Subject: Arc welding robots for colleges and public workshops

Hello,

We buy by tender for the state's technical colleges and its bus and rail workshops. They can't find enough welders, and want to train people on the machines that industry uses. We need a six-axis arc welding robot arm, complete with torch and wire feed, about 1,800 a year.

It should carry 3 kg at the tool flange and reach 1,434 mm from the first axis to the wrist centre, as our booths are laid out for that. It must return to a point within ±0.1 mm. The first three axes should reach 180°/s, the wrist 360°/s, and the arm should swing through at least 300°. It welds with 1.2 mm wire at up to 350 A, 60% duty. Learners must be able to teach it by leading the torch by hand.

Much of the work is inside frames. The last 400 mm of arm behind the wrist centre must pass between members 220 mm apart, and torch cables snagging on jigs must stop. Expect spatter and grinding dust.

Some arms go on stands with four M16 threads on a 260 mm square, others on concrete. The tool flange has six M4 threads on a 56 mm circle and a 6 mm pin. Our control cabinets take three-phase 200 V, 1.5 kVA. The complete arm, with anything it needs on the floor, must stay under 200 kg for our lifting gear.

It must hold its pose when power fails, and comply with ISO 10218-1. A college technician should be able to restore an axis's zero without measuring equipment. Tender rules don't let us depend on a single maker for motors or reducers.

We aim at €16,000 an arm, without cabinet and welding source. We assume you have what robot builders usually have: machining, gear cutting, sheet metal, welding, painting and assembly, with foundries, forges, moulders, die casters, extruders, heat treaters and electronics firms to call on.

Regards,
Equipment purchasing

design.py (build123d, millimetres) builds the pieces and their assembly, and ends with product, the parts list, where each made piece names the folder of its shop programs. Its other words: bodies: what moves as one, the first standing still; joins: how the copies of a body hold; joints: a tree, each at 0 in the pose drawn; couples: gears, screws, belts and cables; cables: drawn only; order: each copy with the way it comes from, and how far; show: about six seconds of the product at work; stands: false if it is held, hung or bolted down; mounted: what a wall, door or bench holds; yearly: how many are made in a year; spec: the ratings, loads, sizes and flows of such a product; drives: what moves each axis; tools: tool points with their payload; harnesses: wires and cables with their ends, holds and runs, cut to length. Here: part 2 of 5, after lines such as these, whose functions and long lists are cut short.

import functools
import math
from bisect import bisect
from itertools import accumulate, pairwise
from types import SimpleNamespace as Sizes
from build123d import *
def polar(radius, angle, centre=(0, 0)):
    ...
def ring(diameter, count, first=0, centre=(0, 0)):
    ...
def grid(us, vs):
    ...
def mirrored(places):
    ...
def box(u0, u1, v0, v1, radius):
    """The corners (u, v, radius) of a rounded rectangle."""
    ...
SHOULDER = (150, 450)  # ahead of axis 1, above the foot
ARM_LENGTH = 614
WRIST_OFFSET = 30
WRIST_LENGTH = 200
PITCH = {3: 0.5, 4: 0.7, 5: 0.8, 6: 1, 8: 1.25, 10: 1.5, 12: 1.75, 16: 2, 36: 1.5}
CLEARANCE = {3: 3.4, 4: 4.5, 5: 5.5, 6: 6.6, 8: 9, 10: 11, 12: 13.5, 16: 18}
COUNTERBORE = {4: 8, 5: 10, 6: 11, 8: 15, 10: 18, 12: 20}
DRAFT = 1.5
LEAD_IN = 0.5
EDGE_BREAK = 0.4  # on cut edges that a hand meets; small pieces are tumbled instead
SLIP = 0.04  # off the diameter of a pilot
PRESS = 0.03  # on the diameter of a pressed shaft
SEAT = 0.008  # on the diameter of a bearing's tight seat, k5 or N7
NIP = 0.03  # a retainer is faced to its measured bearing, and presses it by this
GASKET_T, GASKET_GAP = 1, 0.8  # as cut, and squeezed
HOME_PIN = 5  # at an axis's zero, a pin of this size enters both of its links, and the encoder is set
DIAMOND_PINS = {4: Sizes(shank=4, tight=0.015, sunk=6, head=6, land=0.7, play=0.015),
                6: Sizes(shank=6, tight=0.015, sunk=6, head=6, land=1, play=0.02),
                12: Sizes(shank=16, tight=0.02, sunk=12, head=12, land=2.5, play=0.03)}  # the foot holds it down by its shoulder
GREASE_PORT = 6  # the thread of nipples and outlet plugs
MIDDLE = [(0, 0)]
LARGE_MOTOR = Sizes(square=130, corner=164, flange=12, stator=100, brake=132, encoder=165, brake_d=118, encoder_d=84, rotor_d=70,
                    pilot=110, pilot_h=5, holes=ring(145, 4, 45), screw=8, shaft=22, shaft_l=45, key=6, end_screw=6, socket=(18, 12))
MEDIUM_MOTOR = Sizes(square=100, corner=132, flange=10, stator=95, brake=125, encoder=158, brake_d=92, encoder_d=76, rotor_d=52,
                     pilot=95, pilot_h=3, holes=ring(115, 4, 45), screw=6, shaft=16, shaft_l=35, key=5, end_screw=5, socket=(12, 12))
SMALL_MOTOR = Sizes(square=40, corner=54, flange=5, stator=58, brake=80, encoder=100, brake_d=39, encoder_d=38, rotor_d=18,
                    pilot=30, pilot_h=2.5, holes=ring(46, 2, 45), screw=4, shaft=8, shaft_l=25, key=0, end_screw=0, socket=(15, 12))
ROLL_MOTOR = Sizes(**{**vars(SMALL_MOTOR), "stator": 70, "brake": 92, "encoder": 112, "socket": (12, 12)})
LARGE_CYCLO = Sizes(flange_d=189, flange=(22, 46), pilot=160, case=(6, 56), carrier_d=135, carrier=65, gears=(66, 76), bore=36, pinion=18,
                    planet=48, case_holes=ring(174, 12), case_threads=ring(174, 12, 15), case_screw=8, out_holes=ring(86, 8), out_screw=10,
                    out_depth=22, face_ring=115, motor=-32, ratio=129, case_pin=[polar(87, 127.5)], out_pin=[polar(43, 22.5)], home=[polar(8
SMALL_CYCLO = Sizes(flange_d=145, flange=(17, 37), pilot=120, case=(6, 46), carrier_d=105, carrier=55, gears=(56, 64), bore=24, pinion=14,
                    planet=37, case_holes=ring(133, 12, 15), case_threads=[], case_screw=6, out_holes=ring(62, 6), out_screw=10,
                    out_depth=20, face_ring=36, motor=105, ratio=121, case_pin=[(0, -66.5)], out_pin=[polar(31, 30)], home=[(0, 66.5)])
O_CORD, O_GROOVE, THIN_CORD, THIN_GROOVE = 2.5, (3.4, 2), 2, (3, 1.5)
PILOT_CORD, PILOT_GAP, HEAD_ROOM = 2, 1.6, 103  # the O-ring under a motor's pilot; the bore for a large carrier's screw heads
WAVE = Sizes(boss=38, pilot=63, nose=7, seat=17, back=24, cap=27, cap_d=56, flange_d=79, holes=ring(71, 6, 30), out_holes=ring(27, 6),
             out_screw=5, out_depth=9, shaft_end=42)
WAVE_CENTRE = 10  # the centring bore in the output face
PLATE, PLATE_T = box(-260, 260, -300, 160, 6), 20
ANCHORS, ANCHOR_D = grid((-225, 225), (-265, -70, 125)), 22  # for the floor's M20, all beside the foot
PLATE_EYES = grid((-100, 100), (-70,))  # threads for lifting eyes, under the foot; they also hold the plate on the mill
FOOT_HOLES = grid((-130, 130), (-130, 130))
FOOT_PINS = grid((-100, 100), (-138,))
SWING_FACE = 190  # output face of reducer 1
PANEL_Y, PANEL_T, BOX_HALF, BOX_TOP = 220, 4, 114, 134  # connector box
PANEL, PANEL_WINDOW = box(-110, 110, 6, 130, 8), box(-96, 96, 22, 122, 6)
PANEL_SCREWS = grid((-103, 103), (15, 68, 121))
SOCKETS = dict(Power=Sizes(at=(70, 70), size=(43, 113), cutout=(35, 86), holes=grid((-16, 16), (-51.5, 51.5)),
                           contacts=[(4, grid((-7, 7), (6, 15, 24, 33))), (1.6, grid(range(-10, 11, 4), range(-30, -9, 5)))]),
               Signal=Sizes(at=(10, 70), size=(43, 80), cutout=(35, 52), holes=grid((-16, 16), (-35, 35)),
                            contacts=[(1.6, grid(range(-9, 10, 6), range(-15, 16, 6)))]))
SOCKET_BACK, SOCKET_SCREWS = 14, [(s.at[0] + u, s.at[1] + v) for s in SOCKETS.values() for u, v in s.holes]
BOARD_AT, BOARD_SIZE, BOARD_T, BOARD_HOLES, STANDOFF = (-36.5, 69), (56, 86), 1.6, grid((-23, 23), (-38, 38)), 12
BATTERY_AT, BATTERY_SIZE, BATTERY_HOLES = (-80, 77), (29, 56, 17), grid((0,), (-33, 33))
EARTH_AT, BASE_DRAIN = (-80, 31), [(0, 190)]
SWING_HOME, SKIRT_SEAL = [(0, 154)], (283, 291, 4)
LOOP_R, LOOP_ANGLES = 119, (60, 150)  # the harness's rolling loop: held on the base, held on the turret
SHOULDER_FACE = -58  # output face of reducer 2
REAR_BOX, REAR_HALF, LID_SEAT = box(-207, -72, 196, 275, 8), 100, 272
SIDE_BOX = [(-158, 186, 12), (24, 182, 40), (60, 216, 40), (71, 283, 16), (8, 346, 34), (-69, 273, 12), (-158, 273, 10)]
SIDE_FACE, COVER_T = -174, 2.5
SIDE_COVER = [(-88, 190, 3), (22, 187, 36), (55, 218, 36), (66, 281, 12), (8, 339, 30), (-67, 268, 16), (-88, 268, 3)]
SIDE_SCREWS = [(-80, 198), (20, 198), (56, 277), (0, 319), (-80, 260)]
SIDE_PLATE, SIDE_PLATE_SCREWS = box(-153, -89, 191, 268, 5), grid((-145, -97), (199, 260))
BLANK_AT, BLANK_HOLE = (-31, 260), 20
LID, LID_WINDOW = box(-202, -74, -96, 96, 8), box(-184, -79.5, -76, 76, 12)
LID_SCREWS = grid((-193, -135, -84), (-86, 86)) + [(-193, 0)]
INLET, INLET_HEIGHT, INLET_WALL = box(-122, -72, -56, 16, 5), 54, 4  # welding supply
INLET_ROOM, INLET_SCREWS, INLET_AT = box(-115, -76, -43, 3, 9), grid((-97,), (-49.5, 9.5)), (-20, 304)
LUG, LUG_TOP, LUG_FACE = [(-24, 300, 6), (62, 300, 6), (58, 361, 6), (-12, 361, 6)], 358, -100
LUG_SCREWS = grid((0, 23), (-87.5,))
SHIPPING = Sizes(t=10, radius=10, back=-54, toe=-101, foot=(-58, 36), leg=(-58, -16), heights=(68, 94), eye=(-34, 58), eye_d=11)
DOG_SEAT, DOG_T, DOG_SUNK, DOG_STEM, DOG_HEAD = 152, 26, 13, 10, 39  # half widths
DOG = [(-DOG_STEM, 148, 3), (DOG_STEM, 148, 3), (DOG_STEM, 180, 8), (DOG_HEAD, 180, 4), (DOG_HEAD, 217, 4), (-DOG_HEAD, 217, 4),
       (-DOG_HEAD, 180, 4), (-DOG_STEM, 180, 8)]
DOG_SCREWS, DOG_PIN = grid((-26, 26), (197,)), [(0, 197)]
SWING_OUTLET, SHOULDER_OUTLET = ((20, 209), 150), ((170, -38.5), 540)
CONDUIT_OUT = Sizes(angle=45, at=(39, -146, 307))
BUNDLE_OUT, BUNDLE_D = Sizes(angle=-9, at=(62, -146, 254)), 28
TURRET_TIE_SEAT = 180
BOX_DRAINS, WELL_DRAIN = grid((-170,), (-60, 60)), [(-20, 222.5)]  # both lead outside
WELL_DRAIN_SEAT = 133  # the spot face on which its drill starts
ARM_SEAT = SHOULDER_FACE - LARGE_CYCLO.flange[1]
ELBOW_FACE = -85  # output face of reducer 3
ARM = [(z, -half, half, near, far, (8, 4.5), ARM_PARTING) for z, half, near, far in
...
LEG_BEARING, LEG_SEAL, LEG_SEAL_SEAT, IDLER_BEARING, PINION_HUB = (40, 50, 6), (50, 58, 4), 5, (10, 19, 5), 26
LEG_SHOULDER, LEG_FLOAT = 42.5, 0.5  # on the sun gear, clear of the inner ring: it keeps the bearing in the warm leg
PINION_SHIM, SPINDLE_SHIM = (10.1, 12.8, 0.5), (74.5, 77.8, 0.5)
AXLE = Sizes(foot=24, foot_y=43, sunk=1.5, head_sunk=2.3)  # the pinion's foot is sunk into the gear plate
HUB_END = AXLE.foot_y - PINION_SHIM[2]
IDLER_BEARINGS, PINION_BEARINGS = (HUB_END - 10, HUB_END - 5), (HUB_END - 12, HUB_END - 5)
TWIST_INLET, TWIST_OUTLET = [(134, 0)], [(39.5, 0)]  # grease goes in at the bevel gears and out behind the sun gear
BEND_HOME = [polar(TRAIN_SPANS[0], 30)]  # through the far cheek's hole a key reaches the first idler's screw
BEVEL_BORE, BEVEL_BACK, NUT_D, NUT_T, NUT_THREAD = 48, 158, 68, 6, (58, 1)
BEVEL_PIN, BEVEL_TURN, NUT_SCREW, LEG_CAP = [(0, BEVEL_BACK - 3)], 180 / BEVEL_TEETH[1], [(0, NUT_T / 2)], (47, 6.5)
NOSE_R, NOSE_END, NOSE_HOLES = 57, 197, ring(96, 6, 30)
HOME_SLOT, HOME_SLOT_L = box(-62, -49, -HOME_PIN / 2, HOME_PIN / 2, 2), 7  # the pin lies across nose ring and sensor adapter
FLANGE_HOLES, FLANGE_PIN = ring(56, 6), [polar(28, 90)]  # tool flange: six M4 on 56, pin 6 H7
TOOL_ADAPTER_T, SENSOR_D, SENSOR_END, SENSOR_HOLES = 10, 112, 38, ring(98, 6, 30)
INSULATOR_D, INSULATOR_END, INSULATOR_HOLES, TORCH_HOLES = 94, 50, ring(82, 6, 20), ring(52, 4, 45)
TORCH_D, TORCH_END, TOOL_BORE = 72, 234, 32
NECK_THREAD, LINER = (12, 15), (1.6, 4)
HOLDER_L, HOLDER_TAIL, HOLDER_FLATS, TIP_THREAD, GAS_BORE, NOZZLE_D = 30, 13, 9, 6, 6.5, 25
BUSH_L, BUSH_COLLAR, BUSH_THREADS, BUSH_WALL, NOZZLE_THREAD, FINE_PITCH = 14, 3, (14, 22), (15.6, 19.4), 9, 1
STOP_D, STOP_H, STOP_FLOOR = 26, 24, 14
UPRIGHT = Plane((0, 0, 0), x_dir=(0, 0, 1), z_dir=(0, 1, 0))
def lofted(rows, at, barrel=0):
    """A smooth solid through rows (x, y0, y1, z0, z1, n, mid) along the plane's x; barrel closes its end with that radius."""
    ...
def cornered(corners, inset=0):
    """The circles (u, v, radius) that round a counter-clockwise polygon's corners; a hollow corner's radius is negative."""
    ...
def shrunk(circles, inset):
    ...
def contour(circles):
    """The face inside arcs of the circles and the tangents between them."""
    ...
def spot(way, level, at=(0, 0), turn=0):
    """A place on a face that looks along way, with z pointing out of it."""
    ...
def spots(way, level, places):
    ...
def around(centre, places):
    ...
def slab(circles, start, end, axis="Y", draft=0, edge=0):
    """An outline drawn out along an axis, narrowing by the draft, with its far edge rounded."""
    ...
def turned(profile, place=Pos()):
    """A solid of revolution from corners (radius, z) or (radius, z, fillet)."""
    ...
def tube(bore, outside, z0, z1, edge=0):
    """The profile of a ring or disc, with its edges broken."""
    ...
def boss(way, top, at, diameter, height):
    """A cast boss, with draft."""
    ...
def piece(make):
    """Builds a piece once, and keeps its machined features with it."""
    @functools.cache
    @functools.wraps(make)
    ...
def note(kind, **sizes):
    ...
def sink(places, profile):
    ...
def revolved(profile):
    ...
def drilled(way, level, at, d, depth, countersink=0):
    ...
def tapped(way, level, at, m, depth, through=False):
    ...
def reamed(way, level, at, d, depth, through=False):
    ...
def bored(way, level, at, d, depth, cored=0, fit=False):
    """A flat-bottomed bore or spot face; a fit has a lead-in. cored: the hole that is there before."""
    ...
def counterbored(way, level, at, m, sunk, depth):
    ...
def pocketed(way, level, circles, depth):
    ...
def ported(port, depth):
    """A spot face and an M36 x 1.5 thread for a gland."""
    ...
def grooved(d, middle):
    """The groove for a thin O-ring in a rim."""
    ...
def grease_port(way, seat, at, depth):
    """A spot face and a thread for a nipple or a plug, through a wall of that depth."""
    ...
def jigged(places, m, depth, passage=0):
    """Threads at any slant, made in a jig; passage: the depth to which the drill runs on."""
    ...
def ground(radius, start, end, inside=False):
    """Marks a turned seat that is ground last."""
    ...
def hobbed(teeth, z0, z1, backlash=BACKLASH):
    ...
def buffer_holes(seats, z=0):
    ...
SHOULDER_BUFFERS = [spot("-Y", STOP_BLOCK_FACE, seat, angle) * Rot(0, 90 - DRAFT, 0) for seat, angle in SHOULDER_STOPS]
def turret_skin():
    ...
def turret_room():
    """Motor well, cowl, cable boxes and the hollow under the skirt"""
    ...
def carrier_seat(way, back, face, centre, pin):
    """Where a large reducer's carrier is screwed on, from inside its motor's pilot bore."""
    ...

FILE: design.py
@piece
def make_turret():
    tie = [polar(LOOP_R, LOOP_ANGLES[1])]
    with BuildPart() as turret:
        add(turret_skin())
        add(turret_room(), mode=Mode.SUBTRACT)
        bored("-Z", SWING_FACE - 5, MIDDLE, 152, 2)
        bored("-Y", SHOULDER_FACE - 10, [SHOULDER], 204, 7)
        carrier_seat("-Z", "+Z", SWING_FACE, (0, 0), mirrored(LARGE_CYCLO.out_pin))
        carrier_seat("-Y", "+Y", SHOULDER_FACE, SHOULDER, LARGE_CYCLO.out_pin)
        reamed("-Y", SHOULDER_FACE - 3, around(SHOULDER, LARGE_CYCLO.home), HOME_PIN, 10)
        bored("-Z", TURRET_TIE_SEAT - 3, tie, 22, 3)
        tapped("-Z", TURRET_TIE_SEAT, tie, 5, 9)
        pocketed("+Z", LID_SEAT + 5, cornered(box(-220, -66, -116, 116, 12)), 5)
        tapped("+Z", LID_SEAT, LID_SCREWS, 5, 10, through=True)
        pocketed("+Z", LUG_TOP + 4, cornered(box(-30, 39, -114, -60, 7)), 4)
        tapped("+Z", LUG_TOP, LUG_SCREWS, 8, 17)
        tapped("-Y", SIDE_FACE, SIDE_SCREWS + SIDE_PLATE_SCREWS, 5, 11)
        jigged(buffer_holes(SHOULDER_BUFFERS), 5, 7.5)
        pocketed("+X", DOG_SEAT + 4, cornered(box(-DOG_HEAD - 14, DOG_HEAD + 14, 164, 229, 11)), 4)
        tapped("+X", DOG_SEAT, DOG_SCREWS, 12, 20)
        reamed("+X", DOG_SEAT, DOG_PIN, 12, 18)
        jigged([spot("+Y", *SWING_OUTLET[::-1])], 10, 16, passage=106)
        bored("+Z", SHOULDER_OUTLET[1] + 6, SHOULDER_OUTLET[:1], 12, 6)
        jigged([spot("+Z", *SHOULDER_OUTLET[::-1])], GREASE_PORT, 9, passage=44)
        drilled("-Z", REAR_BOX[0][1], BOX_DRAINS, 6, 10)
        bored("+Y", WELL_DRAIN_SEAT + 9, WELL_DRAIN, 12, 9)
        drilled("+Y", WELL_DRAIN_SEAT, WELL_DRAIN, 8, 28)
        ported(CONDUIT_OUT, 15)
        ported(BUNDLE_OUT, 15)
    return turret.part


def clamp_pad(height):
    return box(CLAMP_X - 36, CLAMP_X + 36, height - 11, height + 11, 8)


@functools.cache
def lower_arm_skin():
    with BuildPart() as skin:
        add(lofted(ARM, UPRIGHT))
        add(turned(SCOOP, Pos(0, SCOOP_Y, 0) * Rot(0, 0, -90)), mode=Mode.SUBTRACT)
        add(turned(ELBOW_HUB, spot("-Y", 0, (0, ARM_LENGTH), 90)))
        add(turned(SHOULDER_HUB, spot("-Y", 0, turn=-90)))
        for at in ARM_FLANK_SCREWS:
            add(boss("-Y", -142, at, 21, 18))
        add(boss("+Y", ELBOW_FACE + 4.5, *around((0, ARM_LENGTH), mirrored(SMALL_CYCLO.home)), 11, 10))
        for height in CLAMP_HEIGHTS:
            add(slab(cornered(clamp_pad(height)), -135, CLAMP_SEAT - 3, draft=3))
    return skin.part


@functools.cache
def lower_arm_room():
    with BuildPart() as room:
        for corners, floor in ARM_POCKETS:
            add(slab(cornered(corners), -70, floor, draft=2, edge=4))
        add(turned(SHOULDER_ROOM, spot("-Y", 0, turn=-90)))
        add(boss("+Y", ARM_RECESS_FLOOR - 2, (0, ARM_LENGTH), ARM_RECESS - 6, 40))
    return room.part


@piece
def make_lower_arm():
    large, small, elbow = LARGE_CYCLO, SMALL_CYCLO, (0, ARM_LENGTH)
    with BuildPart() as arm:
        add(lower_arm_skin())
        add(lower_arm_room(), mode=Mode.SUBTRACT)
        bored("+Y", -84, MIDDLE, 202, -84 - ARM_SEAT, cored=150)
        bored("+Y", ARM_SEAT, MIDDLE, large.pilot, 11, cored=150, fit=True)
        reamed("+Y", ARM_SEAT, large.case_pin, 6, 6)
        reamed("+Y", ARM_SEAT, large.home, HOME_PIN, 26, through=True)
        for at, pocket in ARM_DRAINS:
            drilled("+Y", ARM_POCKETS[pocket][1], [at], 6, ARM_POCKETS[pocket][1] + 154)
        bored("+Y", ELBOW_FACE + 6, [elbow], 146, 3)
        bored("+Y", ELBOW_FACE + 3, [elbow], small.carrier_d, 3, fit=True)
        reamed("+Y", ELBOW_FACE, around(elbow, mirrored(small.out_pin)), 6, 6)
        reamed("+Y", ELBOW_FACE + 3, around(elbow, mirrored(small.home)), HOME_PIN, 30, through=True)
        bored("-Y", -142, around(elbow, mirrored(small.home)), 8, 31)
        counterbored("-Y", -154, large.case_threads, large.case_screw, 154 + ARM_SCREW_SEAT, 154 + ARM_SEAT)
        bored("-Y", -138, [elbow], ARM_RECESS, 138 + ARM_RECESS_FLOOR)
        drilled("-Y", ARM_RECESS_FLOOR, around(elbow, small.out_holes), CLEARANCE[small.out_screw], ELBOW_FACE - ARM_RECESS_FLOOR)
        tapped("-Y", ARM_RECESS_FLOOR, [elbow], GREASE_PORT, ELBOW_FACE - ARM_RECESS_FLOOR, through=True)
        bored("-Y", ARM_GREASE_SEAT - 5, ARM_GREASE, 14, 5)
        tapped("-Y", ARM_GREASE_SEAT, ARM_GREASE, GREASE_PORT, 9, through=True)
        for height in CLAMP_HEIGHTS:
            pocketed("-Y", CLAMP_SEAT - 4, cornered(box(CLAMP_X - 42, CLAMP_X + 42, height - 13, height + 13, 9)), 4)
            tapped("-Y", CLAMP_SEAT, grid((CLAMP_X - CLAMP_SPAN, CLAMP_X + CLAMP_SPAN), (height,)), 6, 14)
    return arm.part


@functools.cache
def elbow_skin():
    with BuildPart() as skin:
        for side in (-1, 1):
            add(slab(cornered(ELBOW_BODY), 0, side * ELBOW_HALF, draft=DRAFT, edge=13))
        for face in (ELBOW_SEAT - 2, ELBOW_MOTOR_SEAT + 2):
            add(slab(ELBOW_WEB, 0, face, draft=DRAFT))
        for face in (-43, 15):
            add(slab(cornered(box(-36, 32, 50, SHELF + 3, 6)), 0, face, draft=DRAFT, edge=2))
        add(turned(ELBOW_BARREL, spot("+X", 0, ROLL_AXIS, -90)))
        add(slab(cornered(CABLE_BOX, -2), 0, CABLE_BOX_SEAT, draft=DRAFT))
        add(boss("-Y", ELBOW_STOP_SEAT, ELBOW_STOPS[0], STOP_D, 30))
        add(slab(shrunk(STOP_LUG[:2], -1), ELBOW_SEAT + 8, STOP_LUG_BACK, draft=DRAFT))  # braces the lug to the web
        add(slab(STOP_LUG, STOP_LUG_BACK, ELBOW_STOP_SEAT, draft=DRAFT))
        for side in (-1, 1):
            add(slab([(*LIFTING_EYE, 13), (140, 262, 18)], 0, side * LIFTING_LUG / 2, draft=3, edge=2))
    return skin.part


@functools.cache
def elbow_room():
    """Motor pocket, gear room and the room of reducer 3"""
    roll = spot("+X", 0, ROLL_AXIS, -90)
    with BuildPart() as room:
        for side in (-1, 1):
            add(slab(cornered(ELBOW_POCKET), 0, side * (ELBOW_HALF - 9), edge=3))
        add(turned([(0, 30), (61, 30), (64, ROLL_WALL[0] - 2, 4), (0, ROLL_WALL[0] - 2)], roll))
        add(turned(tube(0, 166, 44, 70), spot("-Y", 0)), mode=Mode.SUBTRACT)
        add(slab(cornered(CABLE_WINDOW), -30, CABLE_BOX_SEAT - 15))
        add(slab(cornered(box(-55, 55, 89, 200, 10)), ROLL_WALL[1], 139.5, "X"))
        add(slab(cornered(box(-52, 52, 90, 114, 8)), 130, 167, "X"))
        add(turned([(0, ROLL_WALL[1]), (66, ROLL_WALL[1], 5), (66, 137, 5), (51, 137), (51, 185), (0, 185)], roll))
        add(turned([(0, ELBOW_SEAT - 20), (57, ELBOW_SEAT - 20), (57, -26), (64, -20, 3), (64, -2, 3), (48, 2, 3), (46, 8, 3), (0, 8)], spot("+Y", 0)))
    return room.part


@piece
def make_elbow_housing():
    unit, motor, rear, front = SMALL_CYCLO, MEDIUM_MOTOR, ROLL_WALL[0], ROLL_FACE - RETAINER_RIM
    with BuildPart() as housing:
        add(elbow_skin())
        add(elbow_room(), mode=Mode.SUBTRACT)
        bored("-Y", -ELBOW_HALF - 1, MIDDLE, 154, ELBOW_HALF + 1 + ELBOW_SEAT, cored=112)
        bored("-Y", ELBOW_SEAT, MIDDLE, unit.pilot, 10, cored=112, fit=True)
        tapped("-Y", ELBOW_SEAT, unit.case_holes, unit.case_screw, 17)
        reamed("-Y", ELBOW_SEAT, mirrored(unit.case_pin), 6, 6)
        reamed("-Y", ELBOW_SEAT, mirrored(unit.home), HOME_PIN, 10)
        tapped("-Y", CABLE_BOX_SEAT, [*CABLE_BOX_SCREWS, ELBOW_TIE_AT, PLUG_TIE_AT], 5, 12)
        tapped("-Y", ELBOW_STOP_SEAT, ELBOW_STOPS, 10, 20)
        drilled("-Y", -LIFTING_LUG / 2, [LIFTING_EYE], SHIPPING.eye_d, LIFTING_LUG)
        bored("+Y", ELBOW_MOTOR_SEAT + 3, MIDDLE, ELBOW_MOTOR_RECESS, 3)
        bored("+Y", ELBOW_MOTOR_SEAT, MIDDLE, motor.pilot, motor.pilot_h + PILOT_GAP, fit=True)
        bored("+Y", ELBOW_MOTOR_SEAT - 4, MIDDLE, 36, 9)
        tapped("+Y", ELBOW_MOTOR_SEAT, motor.holes, motor.screw, 13)
        bored("+Y", ELBOW_HALF, [ELBOW_GROMMET], GROMMET_D, GROMMET_WALL + 1)
        for at, seat in ROLL_GREASE:
            grease_port("+Y", seat, [at], 10)
        bored("+X", ROLL_FACE + 17, [ROLL_AXIS], RETAINER_D + 4, 17 + RETAINER_RIM, cored=100)
        bored("+X", front, [ROLL_AXIS], ROLL_BEARING[1], ROLL_BEARING[2] - RETAINER_RIM, cored=100, fit=True)
        bored("+X", ROLL_FACE - ROLL_BEARING[2], [ROLL_AXIS], 108, 8, cored=100)
        tapped("+X", front, around(ROLL_AXIS, RETAINER_HOLES), 6, 13)
        grease_port("-X", ELBOW_GREASE_SEAT, ELBOW_GREASE, 12)
        bored("-X", rear - 4, [ROLL_AXIS], ROLL_SEAT + 6, 4)
        add(slab([(*ROLL_DRIVE, ROLL_SEAT / 2), (*ROLL_AXIS, ROLL_SEAT / 2)], rear - 4, rear, "X"), mode=Mode.SUBTRACT)
        bored("-X", rear, [ROLL_DRIVE], WAVE.pilot, 11, fit=True)
        bored("-X", rear, [ROLL_AXIS], GUIDE_D, 8, fit=True)
        bored("-X", rear + 8, [ROLL_AXIS], GUIDE_D - 1, 3)
        tapped("-X", rear, around(ROLL_DRIVE, [(v, u) for u, v in WAVE.holes]), 4, 10, through=True)
        pocketed("+Z", SHELF + 4, cornered(box(-48, 34, STOP_LUG_BACK + 2, 34, 6)), 4)
        tapped("+Z", SHELF, SHELF_SCREWS, 6, 14)
    return housing.part


def cable_box_skin():
    return slab(cornered(CABLE_BOX), CABLE_BOX_SEAT, CABLE_BOX_TOP, draft=1.1, edge=6.5)


@functools.cache
def cable_box_room():
    with BuildPart() as room:
        add(slab(cornered(CABLE_BOX_ROOM, SHELL), CABLE_BOX_SEAT + 4, CABLE_BOX_TOP + SHELL, draft=DRAFT, edge=2.5))
        for at in CABLE_BOX_SCREWS:
            add(boss("+Y", CABLE_BOX_SEAT + 5, at, 13, 90), mode=Mode.SUBTRACT)
    return room.part


@piece
def make_cable_box():
    with BuildPart() as cover:
        add(cable_box_skin())
        add(cable_box_room(), mode=Mode.SUBTRACT)
        bored("-Y", CABLE_BOX_TOP, CABLE_BOX_SCREWS, COUNTERBORE[5], CABLE_BOX_HEADS - CABLE_BOX_TOP)
        drilled("+Y", CABLE_BOX_SEAT, CABLE_BOX_SCREWS, CLEARANCE[5], CABLE_BOX_SEAT - CABLE_BOX_HEADS)
        ported(CONDUIT_IN, 11)
    return cover.part


@functools.cache
def forearm_skin():
    with BuildPart() as skin:
        for side in (-1, 1):
            add(slab(shrunk(FOREARM, -1.5), 0, side * FOREARM_SIDE, draft=1.2))
        add(lofted(HUMP, Plane.XZ))
        add(turned(ROOT_FLANGE, spot("+X", 0, turn=-90)))
        for side in (-1, 1):
            add(slab(shrunk(FOREARM, RIM), side * (FOREARM_SIDE + 1), side * BELT_FLOOR, draft=2), mode=Mode.SUBTRACT)
    return skin.part


def side_windows(axis):
    x, z = WRIST_MOTORS[axis]
    return [cornered(box(x - 26, x + 26, z - 22, z + 22, 4)), cornered(HAND_WINDOWS[axis])]


WRIST_INLET = spot("-Z", MOTOR_ROOM[-1][1], WRIST_GROMMET)


@functools.cache
def forearm_room():
    """Fork, cable passage, and the closed motor room with its windows under the covers"""
    with BuildPart() as room:
        add(lofted(PASSAGE, Plane.XZ))
        add(turned(tube(0, ROLL_BORE - 3, ROOT_FACE - 20, 215), spot("+X", 0)))
        add(slab(cornered(box(FORK_START, 720, -FORK_HALF, FORK_HALF, 14)), -100, 70, "Z"))
        sink([WRIST_INLET], tube(0, GROMMET_D + 6, -GROMMET_WALL, 0))
        add(turned(tube(0, GROMMET_D, -GROMMET_WALL - 3, 3), WRIST_INLET))
        add(slab(cornered(MOTOR_ROOM), -55, 55))
        for axis, (_, side) in SIDES.items():
            for circles in side_windows(axis):
                add(slab(circles, 0, side * (FOREARM_SIDE + 15)))
    return room.part


@piece
def make_forearm():
    with BuildPart() as forearm:
        add(forearm_skin())
        add(forearm_room(), mode=Mode.SUBTRACT)
        for axis, (way, side) in SIDES.items():
            x, z = WRIST_MOTORS[axis]
            bored(way, side * FOREARM_SIDE, [BEND_AXIS], WAVE.flange_d + 2, FOREARM_SIDE - DRIVE_SEAT)
            bored(way, side * DRIVE_SEAT, [BEND_AXIS], WAVE.pilot, 10, fit=True)
            tapped(way, side * DRIVE_SEAT, around(BEND_AXIS, WAVE.holes), 4, DRIVE_SEAT - FORK_HALF, through=True)
            pocketed(way, side * FOREARM_SIDE, cornered(box(x - 43, x + 43, z - 22.5, z + 24, 6)), FOREARM_SIDE - DRIVE_SEAT)
            tapped(way, side * DRIVE_SEAT, around((x, z), MOTOR_PLATE_SLOTS), 4, 7, through=True)
            tapped(way, side * FOREARM_SIDE, COVER_SCREWS, 4, 10)
            reamed(way, side * FOREARM_SIDE, around(BEND_AXIS, BEND_HOME), HOME_PIN, FOREARM_SIDE - FORK_HALF, through=True)
        bored("-X", ROOT_FACE, MIDDLE, ROLL_SEAL[0], ROOT_PILOT, cored=44, fit=True)
        tapped("-X", ROOT_FACE + ROOT_PILOT, ROOT_HOLES, 6, 17)
        reamed("-X", ROOT_FACE + ROOT_PILOT, ROOT_PIN, 6, 7)
        reamed("-X", ROOT_FACE, ROLL_HOME, HOME_PIN, 13, through=True)
    return forearm.part


def forearm_cover_skin(side):
    return slab(FOREARM, side * FOREARM_SIDE, side * COVER_TOP, draft=3, edge=10)


@functools.cache
def forearm_cover_room(side):
    with BuildPart() as room:
        add(slab(shrunk(FOREARM, SHELL), side * (FOREARM_SIDE - 3), side * (COVER_TOP - SHELL), draft=3, edge=6))
        for at in COVER_SCREWS:
            add(boss("+Y" if side < 0 else "-Y", side * (FOREARM_SIDE - 4), at, 14, 24), mode=Mode.SUBTRACT)
    return room.part


def forearm_cover(axis):
    way, side = SIDES[axis]
    with BuildPart() as cover:
        add(forearm_cover_skin(side))
        add(forearm_cover_room(side), mode=Mode.SUBTRACT)
        bored(way, side * COVER_TOP, COVER_SCREWS, 11, COVER_TOP - COVER_SCREW_SEAT)
        drilled("+Y" if side < 0 else "-Y", side * FOREARM_SIDE, COVER_SCREWS, CLEARANCE[4], COVER_SCREW_SEAT - FOREARM_SIDE)
    return cover.part


@piece
def make_near_forearm_cover():
    return forearm_cover("bend")


@piece
def make_far_forearm_cover():
    return forearm_cover("twist")


@functools.cache
def wrist_skin():
    with BuildPart() as skin:
        add(slab(shrunk(LEG, -1), 0, -LEG_HALF, draft=DRAFT, edge=5))
        add(slab(shrunk(LEG, -1), 0, WRIST_OUT + 2, draft=DRAFT))
        add(turned([(0, BARREL[0] - 3), (BARREL_R, BARREL[0], 7), (BARREL_R, BARREL[1]), (0, BARREL[1])], spot("+X", 0, TWIST_AXIS, 90)))
        add(slab(cornered(box(124, 152, WRIST_OFFSET - 24, WRIST_OFFSET + 24, 5)), -30, -BARREL_R - 1, draft=3, edge=2))  # label pad
    return skin.part


@functools.cache
def wrist_room():
    """The gap between the legs and the bevel gears' room"""
    gap = [(-60, NEAR_LEG_IN, 3), (96, NEAR_LEG_IN, 12), (119, -LEG_GAP, 3), (119, LEG_GAP, 3), (-60, LEG_GAP, 3)]
    with BuildPart() as room:
        add(slab(cornered(gap), -60, 100, "Z"))
        add(turned([(0, 110), (20, 110), (20, 127), (38.5, 127, 4), (38.5, 158), (34, 161), (34, 200), (0, 200)], spot("+X", 0, TWIST_AXIS, 90)))
    return room.part

@piece
def make_wrist_body():
    room_depth, shoulder = WRIST_OUT - GEAR_FLOOR, SPINDLE_SEAT - SPINDLE_SHIM[2]
    with BuildPart() as wrist:
        add(wrist_skin())
        add(wrist_room(), mode=Mode.SUBTRACT)
        bored("+X", BARREL[1], [TWIST_AXIS], SPINDLE_BEARING[1], BARREL[1] - shoulder, cored=66, fit=True)
        bored("+X", shoulder, [TWIST_AXIS], SPINDLE_SHIM[0], 8, cored=66)
        bored("+X", TAIL_SEAT + 5, [TWIST_AXIS], BORE_SEAL[1], 5, cored=38, fit=True)
        bored("+X", TAIL_SEAT, [TWIST_AXIS], BORE_SEAL[0] + 1, 6, cored=38)
        tapped("+X", BARREL[1], around(TWIST_AXIS, NOSE_HOLES), 4, 10)
        pocketed("+Y", BARREL_R + 1, cornered(box(-46, 164, -46, 80, 12)), BARREL_R + 1 - WRIST_OUT)
        bored("+Y", WRIST_OUT, TRAIN[:-1], 51.5, room_depth)
        bored("+Y", WRIST_OUT, TRAIN[-1:], 47, room_depth)
        bored("+Y", GEAR_FLOOR, TRAIN[1:-1], 30, 3.5)
        bored("+Y", GEAR_FLOOR, TRAIN[-1:], 41, 5.5)
        bored("+Y", GEAR_FLOOR, MIDDLE, LEG_BEARING[1] - SEAT, LEG_BEARING[2], fit=True)
        bored("+Y", GEAR_FLOOR - LEG_BEARING[2], MIDDLE, LEG_CAP[0], 8)
        bored("+Y", NEAR_LEG_IN + 1, WAVE.out_holes, COUNTERBORE[WAVE.out_screw], NEAR_LEG_IN + 1 + WRIST_OUT - WEB)
        reamed("+Y", NEAR_LEG_IN, MIDDLE, WAVE_CENTRE, NEAR_LEG_IN + WRIST_OUT, through=True)  # in line with the bearing; its pin centres reducer 5
        tapped("+Y", WRIST_OUT, GEAR_PLATE_SCREWS, 4, 11)
        reamed("+Y", WRIST_OUT, GEAR_PLATE_PINS, 4, 7)
        bored("-Y", -LEG_HALF, MIDDLE, WAVE.boss + 1, LEG_HALF - WRIST_OUT)
        drilled("-Y", -WRIST_OUT, WAVE.out_holes, CLEARANCE[WAVE.out_screw], WEB)
        reamed("-Y", -LEG_HALF, BEND_HOME, HOME_PIN, 8)
        grease_port("-Z", WRIST_OFFSET - BARREL_R + 1, TWIST_INLET, 16)
        tapped("-X", -LEG_R, TWIST_OUTLET, GREASE_PORT, 8, through=True)
    return wrist.part


# ================================================================ plate and sheet
def plate(circles, thickness):
    """A flat blank on z = 0."""
    extrude(contour(circles), thickness, dir=(0, 0, 1))


def pierced(at, d, thickness):
    """Holes that the laser cuts."""
    sink(spots("+Z", 0, at), tube(0, d, 0, thickness))


def window(corners, thickness, at=MIDDLE):
    with Locations(*at):
        add(slab(cornered(corners), 0, thickness, "Z"), mode=Mode.SUBTRACT)


def centred(size, radius):
    return box(-size[0] / 2, size[0] / 2, -size[1] / 2, size[1] / 2, radius)


@piece
def make_floor_plate():
    with BuildPart() as floor:
        plate(cornered(PLATE), PLATE_T)
        pierced(ANCHORS, ANCHOR_D, PLATE_T)
        chamfer(floor.faces().sort_by(Axis.Z)[-1].edges(), EDGE_BREAK)
        tapped("+Z", PLATE_T, PLATE_EYES, 8, PLATE_T, through=True)
        tapped("+Z", PLATE_T, FOOT_HOLES, 16, PLATE_T, through=True)
        reamed("+Z", PLATE_T, FOOT_PINS[:1], 12, PLATE_T, through=True)
        reamed("+Z", PLATE_T, FOOT_PINS[1:], DIAMOND_PINS[12].shank, DIAMOND_PINS[12].sunk)
    return floor.part


@piece
def make_connector_panel():
    with BuildPart() as panel:
        plate(cornered(PANEL), PANEL_T)
        pierced(PANEL_SCREWS, CLEARANCE[5], PANEL_T)
        for s in SOCKETS.values():
            window(centred(s.cutout, 2), PANEL_T, [s.at])
        tapped("+Z", PANEL_T, [*SOCKET_SCREWS, EARTH_AT], 4, PANEL_T, through=True)
        tapped("+Z", PANEL_T, around(BATTERY_AT, BATTERY_HOLES), 3, PANEL_T, through=True)
        drilled("+Z", PANEL_T, around(BOARD_AT, BOARD_HOLES), 4.2, PANEL_T)
    return panel.part


@piece
def make_panel_gasket():
    with BuildPart() as gasket:
        plate(cornered(PANEL), GASKET_T)
        window(PANEL_WINDOW, GASKET_T)
        pierced(PANEL_SCREWS, CLEARANCE[5], GASKET_T)
    return gasket.part


@piece
def make_forearm_gasket():
    with BuildPart() as gasket:
        with BuildSketch():
            add(contour(shrunk(FOREARM, RIM - 1)))
            with Locations(*COVER_SCREWS):
                Circle(6, mode=Mode.SUBTRACT)
        hole = extrude(amount=GASKET_T, dir=(0, 0, 1), mode=Mode.PRIVATE)
        plate(shrunk(FOREARM, -1), GASKET_T)
        add(hole, mode=Mode.SUBTRACT)
        pierced(COVER_SCREWS, CLEARANCE[4], GASKET_T)
    return gasket.part


def rim_gasket(outline, opening, screws):
    """A gasket with a land round each of its M5 screws"""
    with BuildPart() as gasket:
        with BuildSketch(mode=Mode.PRIVATE) as inside:
            add(contour(opening))
            with Locations(*screws):
                Circle(10, mode=Mode.SUBTRACT)
        plate(outline, GASKET_T)
        extrude(inside.faces().sort_by(SortBy.AREA)[-1], GASKET_T, dir=(0, 0, 1), mode=Mode.SUBTRACT)
        pierced(screws, CLEARANCE[5], GASKET_T)
    return gasket.part


@piece
def make_lid_gasket():
    return rim_gasket(cornered(LID), cornered(LID_WINDOW), LID_SCREWS)


@piece
def make_side_gasket():
    # it is open only at the plug, and so also closes the seam between side cover and side plate
    x, z = BLANK_AT
    return rim_gasket(cornered(SIDE_BOX, 4), cornered(box(x - 13, x + 13, z - 13, z + 13, 8)), SIDE_SCREWS + SIDE_PLATE_SCREWS)


@piece
def make_cable_box_gasket():
    return rim_gasket(cornered(CABLE_BOX), cornered(CABLE_BOX_ROOM, SHELL + 1), CABLE_BOX_SCREWS)


@piece
def make_side_cover():
    with BuildPart() as cover:
        plate(cornered(SIDE_COVER), COVER_T)
        pierced(SIDE_SCREWS, CLEARANCE[5], COVER_T)
        pierced([BLANK_AT], BLANK_HOLE, COVER_T)
    return cover.part


@piece
def make_side_plate():
    with BuildPart() as cover:
        plate(cornered(SIDE_PLATE), COVER_T)
        pierced(SIDE_PLATE_SCREWS, CLEARANCE[5], COVER_T)
    return cover.part


@piece
def make_turret_lid():
    with BuildPart() as lid:
        plate(cornered(LID), COVER_T)
        window(box(-115, -79, -43, 3, 9), COVER_T)
        pierced(LID_SCREWS + INLET_SCREWS, CLEARANCE[5], COVER_T)
    return lid.part


@piece
def make_motor_plate():
    with BuildPart() as mount:  # its slots tension the belt
        plate(cornered(centred(MOTOR_PLATE, 5)), MOTOR_PLATE_T)
        with BuildSketch():
            with Locations(*MOTOR_PLATE_SLOTS):
                SlotCenterToCenter(3, CLEARANCE[4])
            Circle(SMALL_MOTOR.pilot / 2 + 0.15)
        extrude(amount=MOTOR_PLATE_T, mode=Mode.SUBTRACT)
        tapped("+Z", MOTOR_PLATE_T, ring(46, 4, 45)[1::2], 4, MOTOR_PLATE_T, through=True)
    return mount.part


@piece
def make_gear_plate():
    t, bore = GEAR_PLATE_T, LEG_SEAL[1] - 4
    with BuildPart() as lid:  # it is bedded on flange sealant
        plate(LEG, t)
        pierced(MIDDLE, bore, t)
        bored("+Z", t, MIDDLE, LEG_SEAL[1], LEG_SEAL_SEAT, cored=bore, fit=True)
        bored("+Z", t, TRAIN[-1:], AXLE.foot, AXLE.sunk, fit=True)
        drilled("+Z", t - AXLE.sunk, TRAIN[-1:], CLEARANCE[6], t - AXLE.sunk)
        drilled("+Z", t, TRAIN[1:-1], IDLER_HOLE, t)
        reamed("+Z", t, GEAR_PLATE_PINS, 4, t, through=True)
        bored("-Z", 0, TRAIN[1:-1], 13, AXLE.head_sunk)
        drilled("-Z", 0, GEAR_PLATE_SCREWS, CLEARANCE[4], t, countersink=9)
    return lid.part


def folded(x0, x1, centre, sheet, first):
    """A quarter bend along x round centre (y, z), from that angle on."""
    with BuildSketch(Plane.YZ.offset(x0)) as bend:
        with Locations(Pos(centre) * Rot(0, 0, first)):
            Circle(sheet.radius + sheet.t)
            Circle(sheet.radius, mode=Mode.SUBTRACT)
            Rectangle(*[2 * (sheet.radius + sheet.t)] * 2, align=Align.MIN, mode=Mode.INTERSECT)
    extrude(bend.sketch, x1 - x0, dir=(1, 0, 0))


def shipping_leg():
    s = SHIPPING
    return [(s.leg[0], s.t + s.radius), (s.leg[1], s.t + s.radius), (s.leg[1], s.heights[1], 4), (s.leg[0], s.heights[0], 4)]


@piece
def make_shipping_bracket():
    s = SHIPPING
    heel = s.back - s.t - s.radius
    with BuildPart() as bracket:
        plate(cornered([(s.foot[0], s.toe + 5, 4), (s.leg[1], s.toe, 4), (s.foot[1], s.toe, 4), (s.foot[1], heel, 4), (s.foot[0], heel)]), s.t)
        folded(*s.leg, (heel, s.t + s.radius), s, -90)
        add(slab(cornered(shipping_leg()), s.back - s.t, s.back))
        pierced(LUG_SCREWS, 10, s.t)
        sink([spot("+Y", s.back, s.eye)], tube(0, s.eye_d, -s.t, 0))
    return bracket.part


def bracket_cheek():
    b = BRACKET
    return [(b.cheek[0][0], -b.radius), *((x, z - SHELF, 6) for x, z in b.cheek), (b.cheek[-1][0], -b.radius)]


@piece
def make_feeder_bracket():
    b = BRACKET
    flat = b.half - b.t - b.radius
    with BuildPart() as bracket:
        plate(cornered(box(*b.ends, -flat, flat, 8)), b.t)
        for side in (-1, 1):
            folded(b.cheek[0][0], b.cheek[-1][0], (side * flat, -b.radius), b, 45 - 45 * side)
            add(slab(cornered(bracket_cheek()), side * (b.half - b.t), side * b.half))
        pierced(SHELF_SCREWS + FEEDER_SCREWS, CLEARANCE[6], b.t)
    return bracket.part


@piece
def make_encoder_board():
    with BuildPart() as board:
        plate(cornered(centred(BOARD_SIZE, 0)), BOARD_T)
        pierced(BOARD_HOLES, 3.2, BOARD_T)
    return board.part


# ================================================================ milled blocks
@piece
def make_swing_dog():
    with BuildPart() as dog:
        add(slab(cornered(DOG), 0, DOG_T, "X"))
        counterbored("+X", DOG_T, DOG_SCREWS, 12, DOG_SUNK, DOG_T)
        reamed("+X", DOG_T, DOG_PIN, 12, DOG_T, through=True)
        reamed("+X", DOG_T, SWING_HOME, HOME_PIN, DOG_T, through=True)
    return dog.part


INLET_PORT = Sizes(angle=180, at=(INLET[0][0], INLET_AT[0], INLET_AT[1] - LID_SEAT - COVER_T))


@piece
def make_inlet_box():
    with BuildPart() as inlet:
        plate(cornered(INLET), INLET_HEIGHT)
        pocketed("-Z", 0, cornered(INLET_ROOM), INLET_HEIGHT - INLET_WALL)
        tapped("-Z", 0, INLET_SCREWS, 5, 11)
        drilled("-Y", INLET[0][1], [(INLET_SCREWS[0][0] + 2, INLET_PORT.at[2])], BLANK_HOLE, 14)
        ported(INLET_PORT, 12)
    return inlet.part


# ================================================================ turned pieces where they lie inside
@piece
def make_roll_shaft():
    bore, seat, collar, c = ROLL_BORE / 2, ROLL_BEARING[0] / 2, (ROLL_SEAL[0] - SLIP) / 2, LEAD_IN
    back, front = 4.2 - ROLL_BEARING[2], ROOT_FACE + ROOT_PILOT - ROLL_FACE
    with BuildPart() as shaft:
        revolved([(bore + c, back), (seat - c, back), (seat, back + c), (seat, 0), (collar, 0), (collar, front - 1), (collar - 1, front),
                  (bore + c, front), (bore, front - c), (bore, back + c)])
        drilled("-Z", back, ROOT_HOLES, CLEARANCE[6], front - back)
        tapped("-Z", back, ROLL_GEAR_HOLES, 5, 11)
        reamed("+Z", front, ROOT_PIN, 6, 7)
        ground(seat, back, 0)
        ground(collar, 0, front)
    return shaft.part


@piece
def make_roll_gear():
    bore, seat, tip, c = ROLL_BORE / 2, (ROLL_BEARING[0] - SLIP) / 2, GEAR_MODULE * (ROLL_TEETH[1] / 2 + 1), LEAD_IN
    clamp, seal, seal_end = ROLL_FACE - ROLL_BEARING[2] - ROLL_GEAR_X, BORE_SEAL[1] / 2, BORE_SEAL[2] + 1
    with BuildPart() as gear:
        revolved([(seal + c, 0), (tip - 1, 0), (tip, 1), (tip, ROLL_GEAR_W), (43, ROLL_GEAR_W), (43, clamp), (seat, clamp), (seat, clamp + 4 - c),
                  (seat - c, clamp + 4), (bore + c, clamp + 4), (bore, clamp + 4 - c), (bore, seal_end), (seal, seal_end), (seal, 1)])
        drilled("-Z", 0, ROOT_HOLES, CLEARANCE[6], clamp + 4)
        drilled("-Z", 0, ROLL_GEAR_HOLES, CLEARANCE[5], clamp + 4)
        hobbed(ROLL_TEETH[1], 0, ROLL_GEAR_W, ROLL_BACKLASH)
        ground(seat, clamp, clamp + 4)
    return gear.part


def spigot(z):
    """The end of a profile that centres a gear in a strain wave unit's output."""
    r = (WAVE_CENTRE - SLIP) / 2
    return [(r, z), (r, z + 2.5 - LEAD_IN), (r - LEAD_IN, z + 2.5), (0, z + 2.5)]


@piece
def make_roll_pinion():
    """z = 0 is the face on which the loose half lies."""
    s, tip, loose = SCISSOR, GEAR_MODULE * (ROLL_TEETH[0] / 2 + 1), ROLL_PINION_W - ROLL_GEAR_W
    groove, pivot = s.clip[2] + 0.1, (s.pivot - s.play) / 2
    with BuildPart() as pinion:
        revolved([(0, loose - 2.8), (pivot - 0.3, loose - 2.8), (pivot, loose - 2.5), (pivot, 0), (tip - 1, 0), (tip, 1),
                  (tip, ROLL_PINION_W), *spigot(ROLL_PINION_W)])
        sink([Pos()], tube(s.clip[0], s.pivot + 1, loose - groove, loose))
        note("groove", d=s.clip[0], middle=loose - groove / 2, width=groove)
        counterbored("-Z", 0, PINION_HOLES, WAVE.out_screw, ROLL_PINION_W - PINION_WEB, ROLL_PINION_W)
        reamed("-Z", 0, SCISSOR_PINS[:1], s.pin, ROLL_PINION_W, through=True)
        hobbed(ROLL_TEETH[0], 0, ROLL_PINION_W)
    return pinion.part


@piece
def make_scissor_gear():
    s, tip, front = SCISSOR, GEAR_MODULE * (ROLL_TEETH[0] / 2 + 1), ROLL_PINION_W - ROLL_GEAR_W
    bore, room, floor = s.pivot / 2, s.room[0] / 2, -s.room[1]
    with BuildPart() as gear:
        revolved([(bore, front), (tip - 1, front), (tip, front + 1), (tip, 0), (room, 0), (room, floor), (bore + 0.3, floor), (bore, floor - 0.3)])
        reamed("-Z", front, SCISSOR_PINS[1:], s.pin, floor - front, through=True)
        hobbed(ROLL_TEETH[0], front, 0)
    return gear.part


@piece
def make_scissor_spring():
    s = SCISSOR
    with BuildPart() as spring:  # a ring of flat wire, spread by a pin of each half
        with BuildSketch(Plane.XZ.rotated((0, 0, s.gap / 2))):
            with Locations((s.radius, 0)):
                Rectangle(s.width, s.wire)
        revolve(axis=Axis.Z, revolution_arc=360 - s.gap)
    return spring.part


@piece
def make_bearing_retainer():
    r, seat, seal, lip, c = RETAINER_D / 2, ROLL_BEARING[1] / 2, ROLL_SEAL[1] / 2, RETAINER_T - ROLL_SEAL[2], LEAD_IN
    with BuildPart() as retainer:
        revolved([(53, -NIP), (seat, -NIP), (seat, c - RETAINER_RIM), (seat + c, -RETAINER_RIM), (r - 1, -RETAINER_RIM), (r, 1 - RETAINER_RIM),
                  (r, RETAINER_T - 2), (r - 2, RETAINER_T), (seal + c, RETAINER_T), (seal, RETAINER_T - 1), (seal, lip), (53, lip)])
        counterbored("+Z", RETAINER_T, RETAINER_HOLES, 6, 7, RETAINER_T + RETAINER_RIM)
        reamed("+Z", RETAINER_T, ROLL_HOME, HOME_PIN, 8)
    return retainer.part


@piece
def make_guide_bush():
    r, nose, bore = (GUIDE_D - SLIP) / 2, BORE_SEAL[0] / 2, GUIDE_BORE / 2
    with BuildPart() as bush:  # closes the gear room round the cables; the roll gear's seal runs on its nose
        revolved([(bore + 6, GUIDE_SUNK), (r, GUIDE_SUNK), (r, 7.7), (r - 0.2, 8), (nose, 8), (nose, GUIDE_L - 3), (nose - 0.8, GUIDE_L),
                  (bore + LEAD_IN, GUIDE_L), (bore, GUIDE_L - 1), (bore, 6), (bore + 2, 2)])
        grooved(GUIDE_D, GUIDE_GROOVE)
    return bush.part


@piece
def make_motor_adapter():
    r, cap, pilot, c = WAVE.flange_d / 2, WAVE.cap_d / 2, ROLL_MOTOR.pilot / 2, LEAD_IN
    with BuildPart() as adapter:
        revolved([(cap + c, 0), (r - c, 0), (r, c), (r, ADAPTER_T - c), (r - c, ADAPTER_T), (pilot + c, ADAPTER_T), (pilot, ADAPTER_T - c),
                  (pilot, 7), (cap, 7), (cap, c)])
        drilled("+Z", ADAPTER_T, ring(71, 6), CLEARANCE[4], ADAPTER_T)
        tapped("+Z", ADAPTER_T, ROLL_MOTOR.holes, 4, ADAPTER_T - 7, through=True)
    return adapter.part


def pulley_teeth():
    """The circles that the toothed rim runs round: each groove's root between the rounded corners of two teeth."""
    p = PULLEY
    groove = [(p.d / 2 - p.tip_r, -p.tip_angle, p.tip_r), (p.root / 2 + p.root_r, 0, -p.root_r), (p.d / 2 - p.tip_r, p.tip_angle, p.tip_r)]
    return [(*polar(centre, 360 * k / p.teeth + angle), radius) for k in range(p.teeth) for centre, angle, radius in groove]


@piece
def make_belt_pulley():
    p, bore = PULLEY, SMALL_MOTOR.shaft / 2
    with BuildPart() as pulley:
        revolved([(bore, 0), (p.flange_d / 2, 0), (p.flange_d / 2, p.flange), (p.d / 2, p.flange), (p.d / 2, p.width), (bore, p.width)])
        with BuildSketch(Plane.XY.offset(p.flange)):
            Circle(p.flange_d / 2)
            add(contour(pulley_teeth()), mode=Mode.SUBTRACT)
        extrude(amount=p.width, mode=Mode.SUBTRACT)
        tapped("+X", p.d / 2, [(0, PULLEY_SCREW)], 4, p.d / 2 - bore + 1, through=True)
    return pulley.part


PULLEY_SCREW = 6.5


@piece
def make_sun_gear():
    tip, journal, width = GEAR_MODULE * (WHEEL_TEETH / 2 + 1), (LEG_BEARING[0] - 2 * SEAT) / 2, WRIST_OUT - GEAR_Y
    end, shoulder, collar = GEAR_FLOOR - LEG_BEARING[2] - GEAR_Y, GEAR_FLOOR + LEG_FLOAT - GEAR_Y, LEG_SHOULDER / 2
    with BuildPart() as gear:  # its journal, g5, slides into the leg's bearing, and its chamfered teeth into the first idler
        revolved([(18, end), (journal - LEAD_IN, end), (journal, end + LEAD_IN), (journal, shoulder), (collar, shoulder), (collar, 0),
                  (tip - 2, 0), (tip, 1), (tip, width), *spigot(width), (0, width - WEB), (18, width - WEB)])
        drilled("+Z", width, WAVE.out_holes, CLEARANCE[WAVE.out_screw], WEB)
        hobbed(WHEEL_TEETH, shoulder, width)  # the gaps run on through the shoulder, and the hob leaves over the journal
        ground(journal, end, shoulder)
    return gear.part


@piece
def make_seal_sleeve():
    bore, track, length = WAVE.boss / 2, LEG_SEAL[0] / 2, WAVE.nose - 1
    with BuildPart() as sleeve:  # wider than the sun gear, which so passes the seal that already sits in the gear plate
        revolved([(bore, 0), (track - 0.7, 0), (track, 1.5), (track, length), (bore + LEAD_IN, length), (bore, length - LEAD_IN)])
        ground(bore, 0, length, inside=True)
        ground(track, 0, length)
    return sleeve.part


@piece
def make_idler_gear():
    tip, seat, hub = GEAR_MODULE * (WHEEL_TEETH / 2 + 1), (IDLER_BEARING[1] - SEAT) / 2, PINION_HUB / 2
    stop, mouth = IDLER_BEARINGS[0] - GEAR_Y, HUB_END - GEAR_Y
    with BuildPart() as gear:
        revolved([(seat - 1, stop - 1), (hub, stop - 1), (hub, 0), (tip, 0), (tip, GEAR_W - 1), (tip - 2, GEAR_W), (hub, GEAR_W), (hub, mouth),
                  (seat + 0.3, mouth), (seat, mouth - 0.3), (seat, stop), (seat - 1, stop)])
        hobbed(WHEEL_TEETH, 0, GEAR_W)
        ground(seat, stop, mouth, inside=True)
    return gear.part


@piece
def make_transfer_gear():
    tip, seat, c = GEAR_MODULE * (TRANSFER_TEETH / 2 + 1), PINION_HUB / 2, LEAD_IN
    with BuildPart() as gear:
        revolved([(seat + c, 0), (tip, 0), (tip, GEAR_W), (seat + c, GEAR_W), (seat, GEAR_W - c), (seat, c)])
        hobbed(TRANSFER_TEETH, 0, GEAR_W)
        ground(seat, 0, GEAR_W, inside=True)
    return gear.part


def axle(start, shoulder, end):
    """A screw draws its broad foot against the gear plate; z is the wrist's y."""
    seat, collar, foot, core = (IDLER_BEARING[0] + SEAT) / 2, PINION_SHIM[1] / 2, (AXLE.foot - SLIP / 2) / 2, (6 - PITCH[6]) / 2
    step = [(collar, shoulder), (collar, AXLE.foot_y)] * (shoulder < AXLE.foot_y)
    with BuildPart() as pin:
        revolved([(core, start), (seat - 0.3, start), (seat, start + LEAD_IN), (seat, shoulder), *step, (foot, AXLE.foot_y), (foot, end), (core, end)])
        tapped("+Z", end, MIDDLE, 6, end - start, through=True)
        ground(seat, start, shoulder)
    return pin.part


@piece
def make_idler_axle():
    return axle(IDLER_BEARINGS[0], HUB_END, WRIST_OUT)


@piece
def make_pinion_axle():
    return axle(PINION_BEARINGS[0], AXLE.foot_y, WRIST_OUT + AXLE.sunk)


@piece
def make_spindle():
    bore, tail, hub, c = SPINDLE_BORE / 2, BORE_SEAL[0] / 2, BEVEL_BORE / 2 + PRESS, LEAD_IN
    thread, seat, flange, shoulder = NUT_THREAD[0] / 2, SPINDLE_BEARING[0] / 2, SPINDLE_SEAL[0] / 2, SPINDLE_SEAT + 2 * SPINDLE_BEARING[2]
    start, relief = BARREL[0], (SPINDLE_SEAT - 1.5, SPINDLE_SEAT + 0.5)
    with BuildPart() as spindle:
        revolved([(bore + 1, start), (tail - 0.8, start), (tail, start + 2.5), (tail, BEVEL_BACK - 13), (hub, BEVEL_BACK - 10), (hub, BEVEL_BACK),
                  (thread - c, BEVEL_BACK), (thread, BEVEL_BACK + c), (thread, relief[1]), (seat - c, relief[1]), (seat, relief[1] + c),
                  (seat, shoulder), (flange, shoulder), (flange, WRIST_LENGTH - 1), (flange - c, WRIST_LENGTH), (bore + c, WRIST_LENGTH),
                  (bore, WRIST_LENGTH - c), (bore, start + 2)])
        sink([Pos()], tube(NUT_THREAD[0] - 1.6, 70, *relief))
        note("thread", d=NUT_THREAD[0], pitch=NUT_THREAD[1], start=BEVEL_BACK, end=relief[0], relief=(NUT_THREAD[0] - 1.6, relief[1]))
        tapped("+Z", WRIST_LENGTH, FLANGE_HOLES, 4, 10)
        reamed("+Z", WRIST_LENGTH, FLANGE_PIN, 6, 6)
        reamed("+X", hub + c, BEVEL_PIN, 3, hub - bore + 2 * c, through=True)
        ground(tail, start, BEVEL_BACK - 13)
        ground(hub, BEVEL_BACK - 13, BEVEL_BACK)
        ground(seat, relief[1], shoulder)
        ground(flange, shoulder, WRIST_LENGTH)
    return spindle.part


@piece
def make_locknut():
    with BuildPart() as nut:
        revolved(tube(NUT_THREAD[0], NUT_D, 0, NUT_T, 0.3))
        note("thread", d=NUT_THREAD[0], pitch=NUT_THREAD[1], start=NUT_T, end=0, relief=None)
        drilled("+Z", NUT_T, ring(63, 4, 45), 2.5, 3)  # for a pin spanner
        tapped("+X", NUT_D / 2, NUT_SCREW, 3, 6, through=True)
    return nut.part


@piece
def make_nose_ring():
    seat, seal, length = SPINDLE_BEARING[1] / 2, SPINDLE_SEAL[1] / 2, NOSE_END - BARREL[1]
    shoulder, lip = SPINDLE_SEAT + 2 * SPINDLE_BEARING[2] - BARREL[1] - NIP, length - SPINDLE_SEAL[2]
    with BuildPart() as nose:
        revolved([(seat + LEAD_IN, 0), (NOSE_R - 2, 0), (NOSE_R, 2), (NOSE_R, length - 2), (NOSE_R - 2, length), (seal + LEAD_IN, length),
                  (seal, length - 1), (seal, lip), (36.5, lip), (36.5, shoulder), (seat, shoulder), (seat, LEAD_IN)])
        counterbored("+Z", length, NOSE_HOLES, 4, 7, length)
        pocketed("+Z", length, cornered(HOME_SLOT), HOME_SLOT_L)
    return nose.part


@piece
def make_sensor_adapter():
    r, bore, pilot, c = SENSOR_D / 2 - 3, SPINDLE_BORE / 2, SPINDLE_SEAL[0] / 2 + SLIP / 2, LEAD_IN
    with BuildPart() as adapter:
        revolved([(pilot + c, -2), (r - 1, -2), (r, -1), (r, TOOL_ADAPTER_T - c), (r - c, TOOL_ADAPTER_T), (bore + c, TOOL_ADAPTER_T),
                  (bore, TOOL_ADAPTER_T - c), (bore, 0), (pilot, 0), (pilot, c - 2)])
        counterbored("+Z", TOOL_ADAPTER_T, FLANGE_HOLES, 4, 5, TOOL_ADAPTER_T)
        reamed("+Z", TOOL_ADAPTER_T, FLANGE_PIN, 6, TOOL_ADAPTER_T, through=True)
        tapped("+Z", TOOL_ADAPTER_T, SENSOR_HOLES, 4, TOOL_ADAPTER_T + 2, through=True)
        pocketed("-Z", -2, cornered(HOME_SLOT), HOME_SLOT_L)
    return adapter.part


@piece
def make_insulating_disc():
    t = INSULATOR_END - SENSOR_END
    with BuildPart() as disc:
        revolved(tube(TOOL_BORE, INSULATOR_D, 0, t, 1))
        counterbored("+Z", t, INSULATOR_HOLES, 4, 4, t)
        counterbored("-Z", 0, TORCH_HOLES, 5, 7, t)
    return disc.part


@piece
def make_tip_holder():
    m, body, nose, guide, c = NECK_THREAD[0], BUSH_THREADS[0] / 2, 5.5, LINER[1] / 2 + 0.1, LEAD_IN
    with BuildPart() as holder:  # its narrowest bore centres the liner on the contact tip
        revolved([(guide, -HOLDER_TAIL), (m / 2 - 1, -HOLDER_TAIL), (m / 2, 1 - HOLDER_TAIL), (m / 2, 0), (body, 0), (body, BUSH_L - c),
                  (body - c, BUSH_L), (nose, BUSH_L), (nose, HOLDER_L - c), (nose - c, HOLDER_L), (guide, HOLDER_L)])
        sink([Pos()], tube(9.4, m + 1, -3, 0))
        note("thread", d=m, pitch=PITCH[m], start=-HOLDER_TAIL, end=-3, relief=(9.4, 0))
        note("thread", d=2 * body, pitch=FINE_PITCH, start=0, end=BUSH_L, relief=(2 * nose, BUSH_L + 3))
        drilled("-Z", -HOLDER_TAIL, MIDDLE, GAS_BORE, HOLDER_TAIL + BUSH_L + 3.5)  # the gas flows round the liner
        tapped("+Z", HOLDER_L, MIDDLE, TIP_THREAD, TIP_THREAD + 1)
        for way in ("+X", "+Y"):
            drilled(way, nose, [(0, BUSH_L + 2)], 2.5, 2 * nose)  # gas ports
        with Locations(*((0, side * (HOLDER_FLATS / 2 + 2), HOLDER_L) for side in (-1, 1))):
            Box(2 * nose, 4, 2 * TIP_THREAD, mode=Mode.SUBTRACT)
    return holder.part


@piece
def make_gas_nozzle():
    r, thread, depth = NOZZLE_D / 2, BUSH_THREADS[1] / 2, BUSH_L - BUSH_COLLAR
    core = thread - FINE_PITCH / 2
    with BuildPart() as nozzle:
        revolved([(thread + 0.4, 0), (r, 0), (r, 34), (9.5, 54), (8, 54), (8, 51), (core, 34), (core, depth + 2.5), (thread, depth + 2), (thread, 0.4)])
        note("thread", d=BUSH_THREADS[1], pitch=FINE_PITCH, start=0, end=depth, relief=None)
    return nozzle.part


# ================================================================ bought units
@piece
def make_ring(bore, outside, length, start=0):
    with BuildPart() as part:
        revolved(tube(bore, outside, start, start + length))
    return part.part


@piece
def make_inner_ring(bearing):
    bore, outside, width = bearing
    with BuildPart() as part:
        revolved(tube(bore, bore + 0.325 * (outside - bore), 0, width, 0.3))
    return part.part


@piece
def make_outer_ring(bearing):
    bore, outside, width = bearing
    race, land, r = (bore + 0.325 * (outside - bore)) / 2 + 0.03, (bore + 0.7 * (outside - bore)) / 2, outside / 2
    with BuildPart() as part:
        revolved([(land, 0), (r - 0.3, 0), (r, 0.3), (r, width - 0.3), (r - 0.3, width), (land, width), (land, width - 0.4),
                  (race, width - 0.4), (race, 0.4), (land, 0.4)])
    return part.part


@piece
def make_lip_seal(seal):
    """Its open side, at z = 0, faces the grease."""
    shaft, seat, width = seal[0] / 2, seal[1] / 2 + 0.15, seal[2]
    wall = min(width / 4, 1.5)
    with BuildPart() as part:
        revolved([(seat - wall, 0), (seat, 0), (seat, width), (shaft + 0.6, width), (shaft - 0.4, 1.5), (shaft + wall, 1), (shaft + wall + 0.5, width - wall),
                  (seat - wall, width - wall)])
    return part.part


@piece
def make_scissor_clip():
    groove, outside, t = SCISSOR.clip
    with BuildPart() as clip:
        revolved(tube(groove, outside, 0, t))
        window(box(0, outside, -0.42 * groove, 0.42 * groove, 0), t)
    return clip.part


@piece
def make_grease_nipple():
    r = GREASE_PORT / 2
    with BuildPart() as nipple:
        revolved([(0, -5), (r, -5), (r, 3), (2.2, 5), (3.25, 7.5, 1), (2.2, 10), (0, 10)])
        with BuildSketch():
            RegularPolygon(3.5, 6, major_radius=False)
        extrude(amount=3)
    return nipple.part


@piece
def make_leg_cap():
    r, width = LEG_CAP[0] / 2 + 0.15, LEG_CAP[1]
    with BuildPart() as cap:
        revolved([(0, 0), (r, 0), (r, width - 1), (r - LEAD_IN, width), (r - 2, width), (r - 2, 1.5), (0, 1.5)])
    return cap.part


@piece
def make_o_ring(bore, cord=O_CORD):
    with BuildPart() as part:
        Torus((bore + cord) / 2, cord / 2)
    return part.part


@piece
def make_screw(standard, m, length):
    r = m / 2
    shank = [(0, -length), (r - 0.4, -length), (r, 0.4 - length)]
    key, top = {3: 2.5, 4: 3, 5: 4, 6: 5, 8: 6, 10: 8, 12: 10, 16: 14}[m], 0
    if standard == "ISO4762":
        rim, top = {3: 5.5, 4: 7, 5: 8.5, 6: 10, 8: 13, 10: 16, 12: 18, 16: 24}[m] / 2, m
        head = [(r, 0), (rim, 0), (rim, 0.9 * m), (rim - 0.1 * m, m), (0, m)]
    elif standard == "ISO7380":
        key, top = 0.6 * m, 0.55 * m
        head = [(r, 0), (0.95 * m, 0), (0.95 * m, 0.1 * m), (0.75 * m, 0.38 * m), (0.4 * m, top), (0, top)]
    elif standard == "ISO10642":
        key, head = 0.65 * m, [(r, -0.62 * m), (1.12 * m, 0), (0, 0)]
    else:
        key, head = 0.5 * m, [(r, 0), (0, 0)]
    with BuildPart() as screw:
        revolved(shank + head)
        with BuildSketch(Plane.XY.offset(top)):
            RegularPolygon(key / 2, 6, major_radius=False)
        extrude(amount=-0.45 * m, mode=Mode.SUBTRACT)
    return screw.part


@piece
def make_nut(m, flats, height):
    with BuildPart() as nut:
        with BuildSketch():
            RegularPolygon(flats / 2, 6, major_radius=False)
            Circle(m / 2, mode=Mode.SUBTRACT)
        extrude(amount=height)
        add(turned([(m / 2, height), (0.47 * flats, height), (0.4 * flats, height + 0.3 * m), (m / 2, height + 0.3 * m)]))  # nylon insert
    return nut.part


@piece
def make_dowel(d, length):
    with BuildPart() as pin:
        revolved(tube(0, d, 0, length, d / 10))
    return pin.part

@piece
def make_diamond_pin(d):
    """The round shank lies under z = 0; the head bears only on its lands, toward +y and -y."""
    size, flank = DIAMOND_PINS[d], math.tan(math.radians(30))
    shank, head, lead = (size.shank + size.tight) / 2, (d - size.play) / 2, d / 10
    reach = math.sqrt(head**2 - size.land**2 / 4) + size.land / flank / 2
    with BuildPart() as pin:
        revolved([(0, -size.sunk), (shank - LEAD_IN, -size.sunk), (shank, LEAD_IN - size.sunk), (shank, 0), (0, 0)])
        with BuildSketch():
            Circle(head)
            Polygon((reach * flank, 0), (0, reach), (-reach * flank, 0), (0, -reach), mode=Mode.INTERSECT)
        extrude(amount=size.head)
        sink([Pos(0, 0, size.head)], [(head - lead, 0), (head + lead, -2 * lead), (head + lead, 0)])
    return pin.part


MOTORS = dict(Large=LARGE_MOTOR, Medium=MEDIUM_MOTOR, Roll=ROLL_MOTOR, Small=SMALL_MOTOR)
CYCLOS = dict(Large=(LARGE_CYCLO, LARGE_MOTOR), Small=(SMALL_CYCLO, MEDIUM_MOTOR))
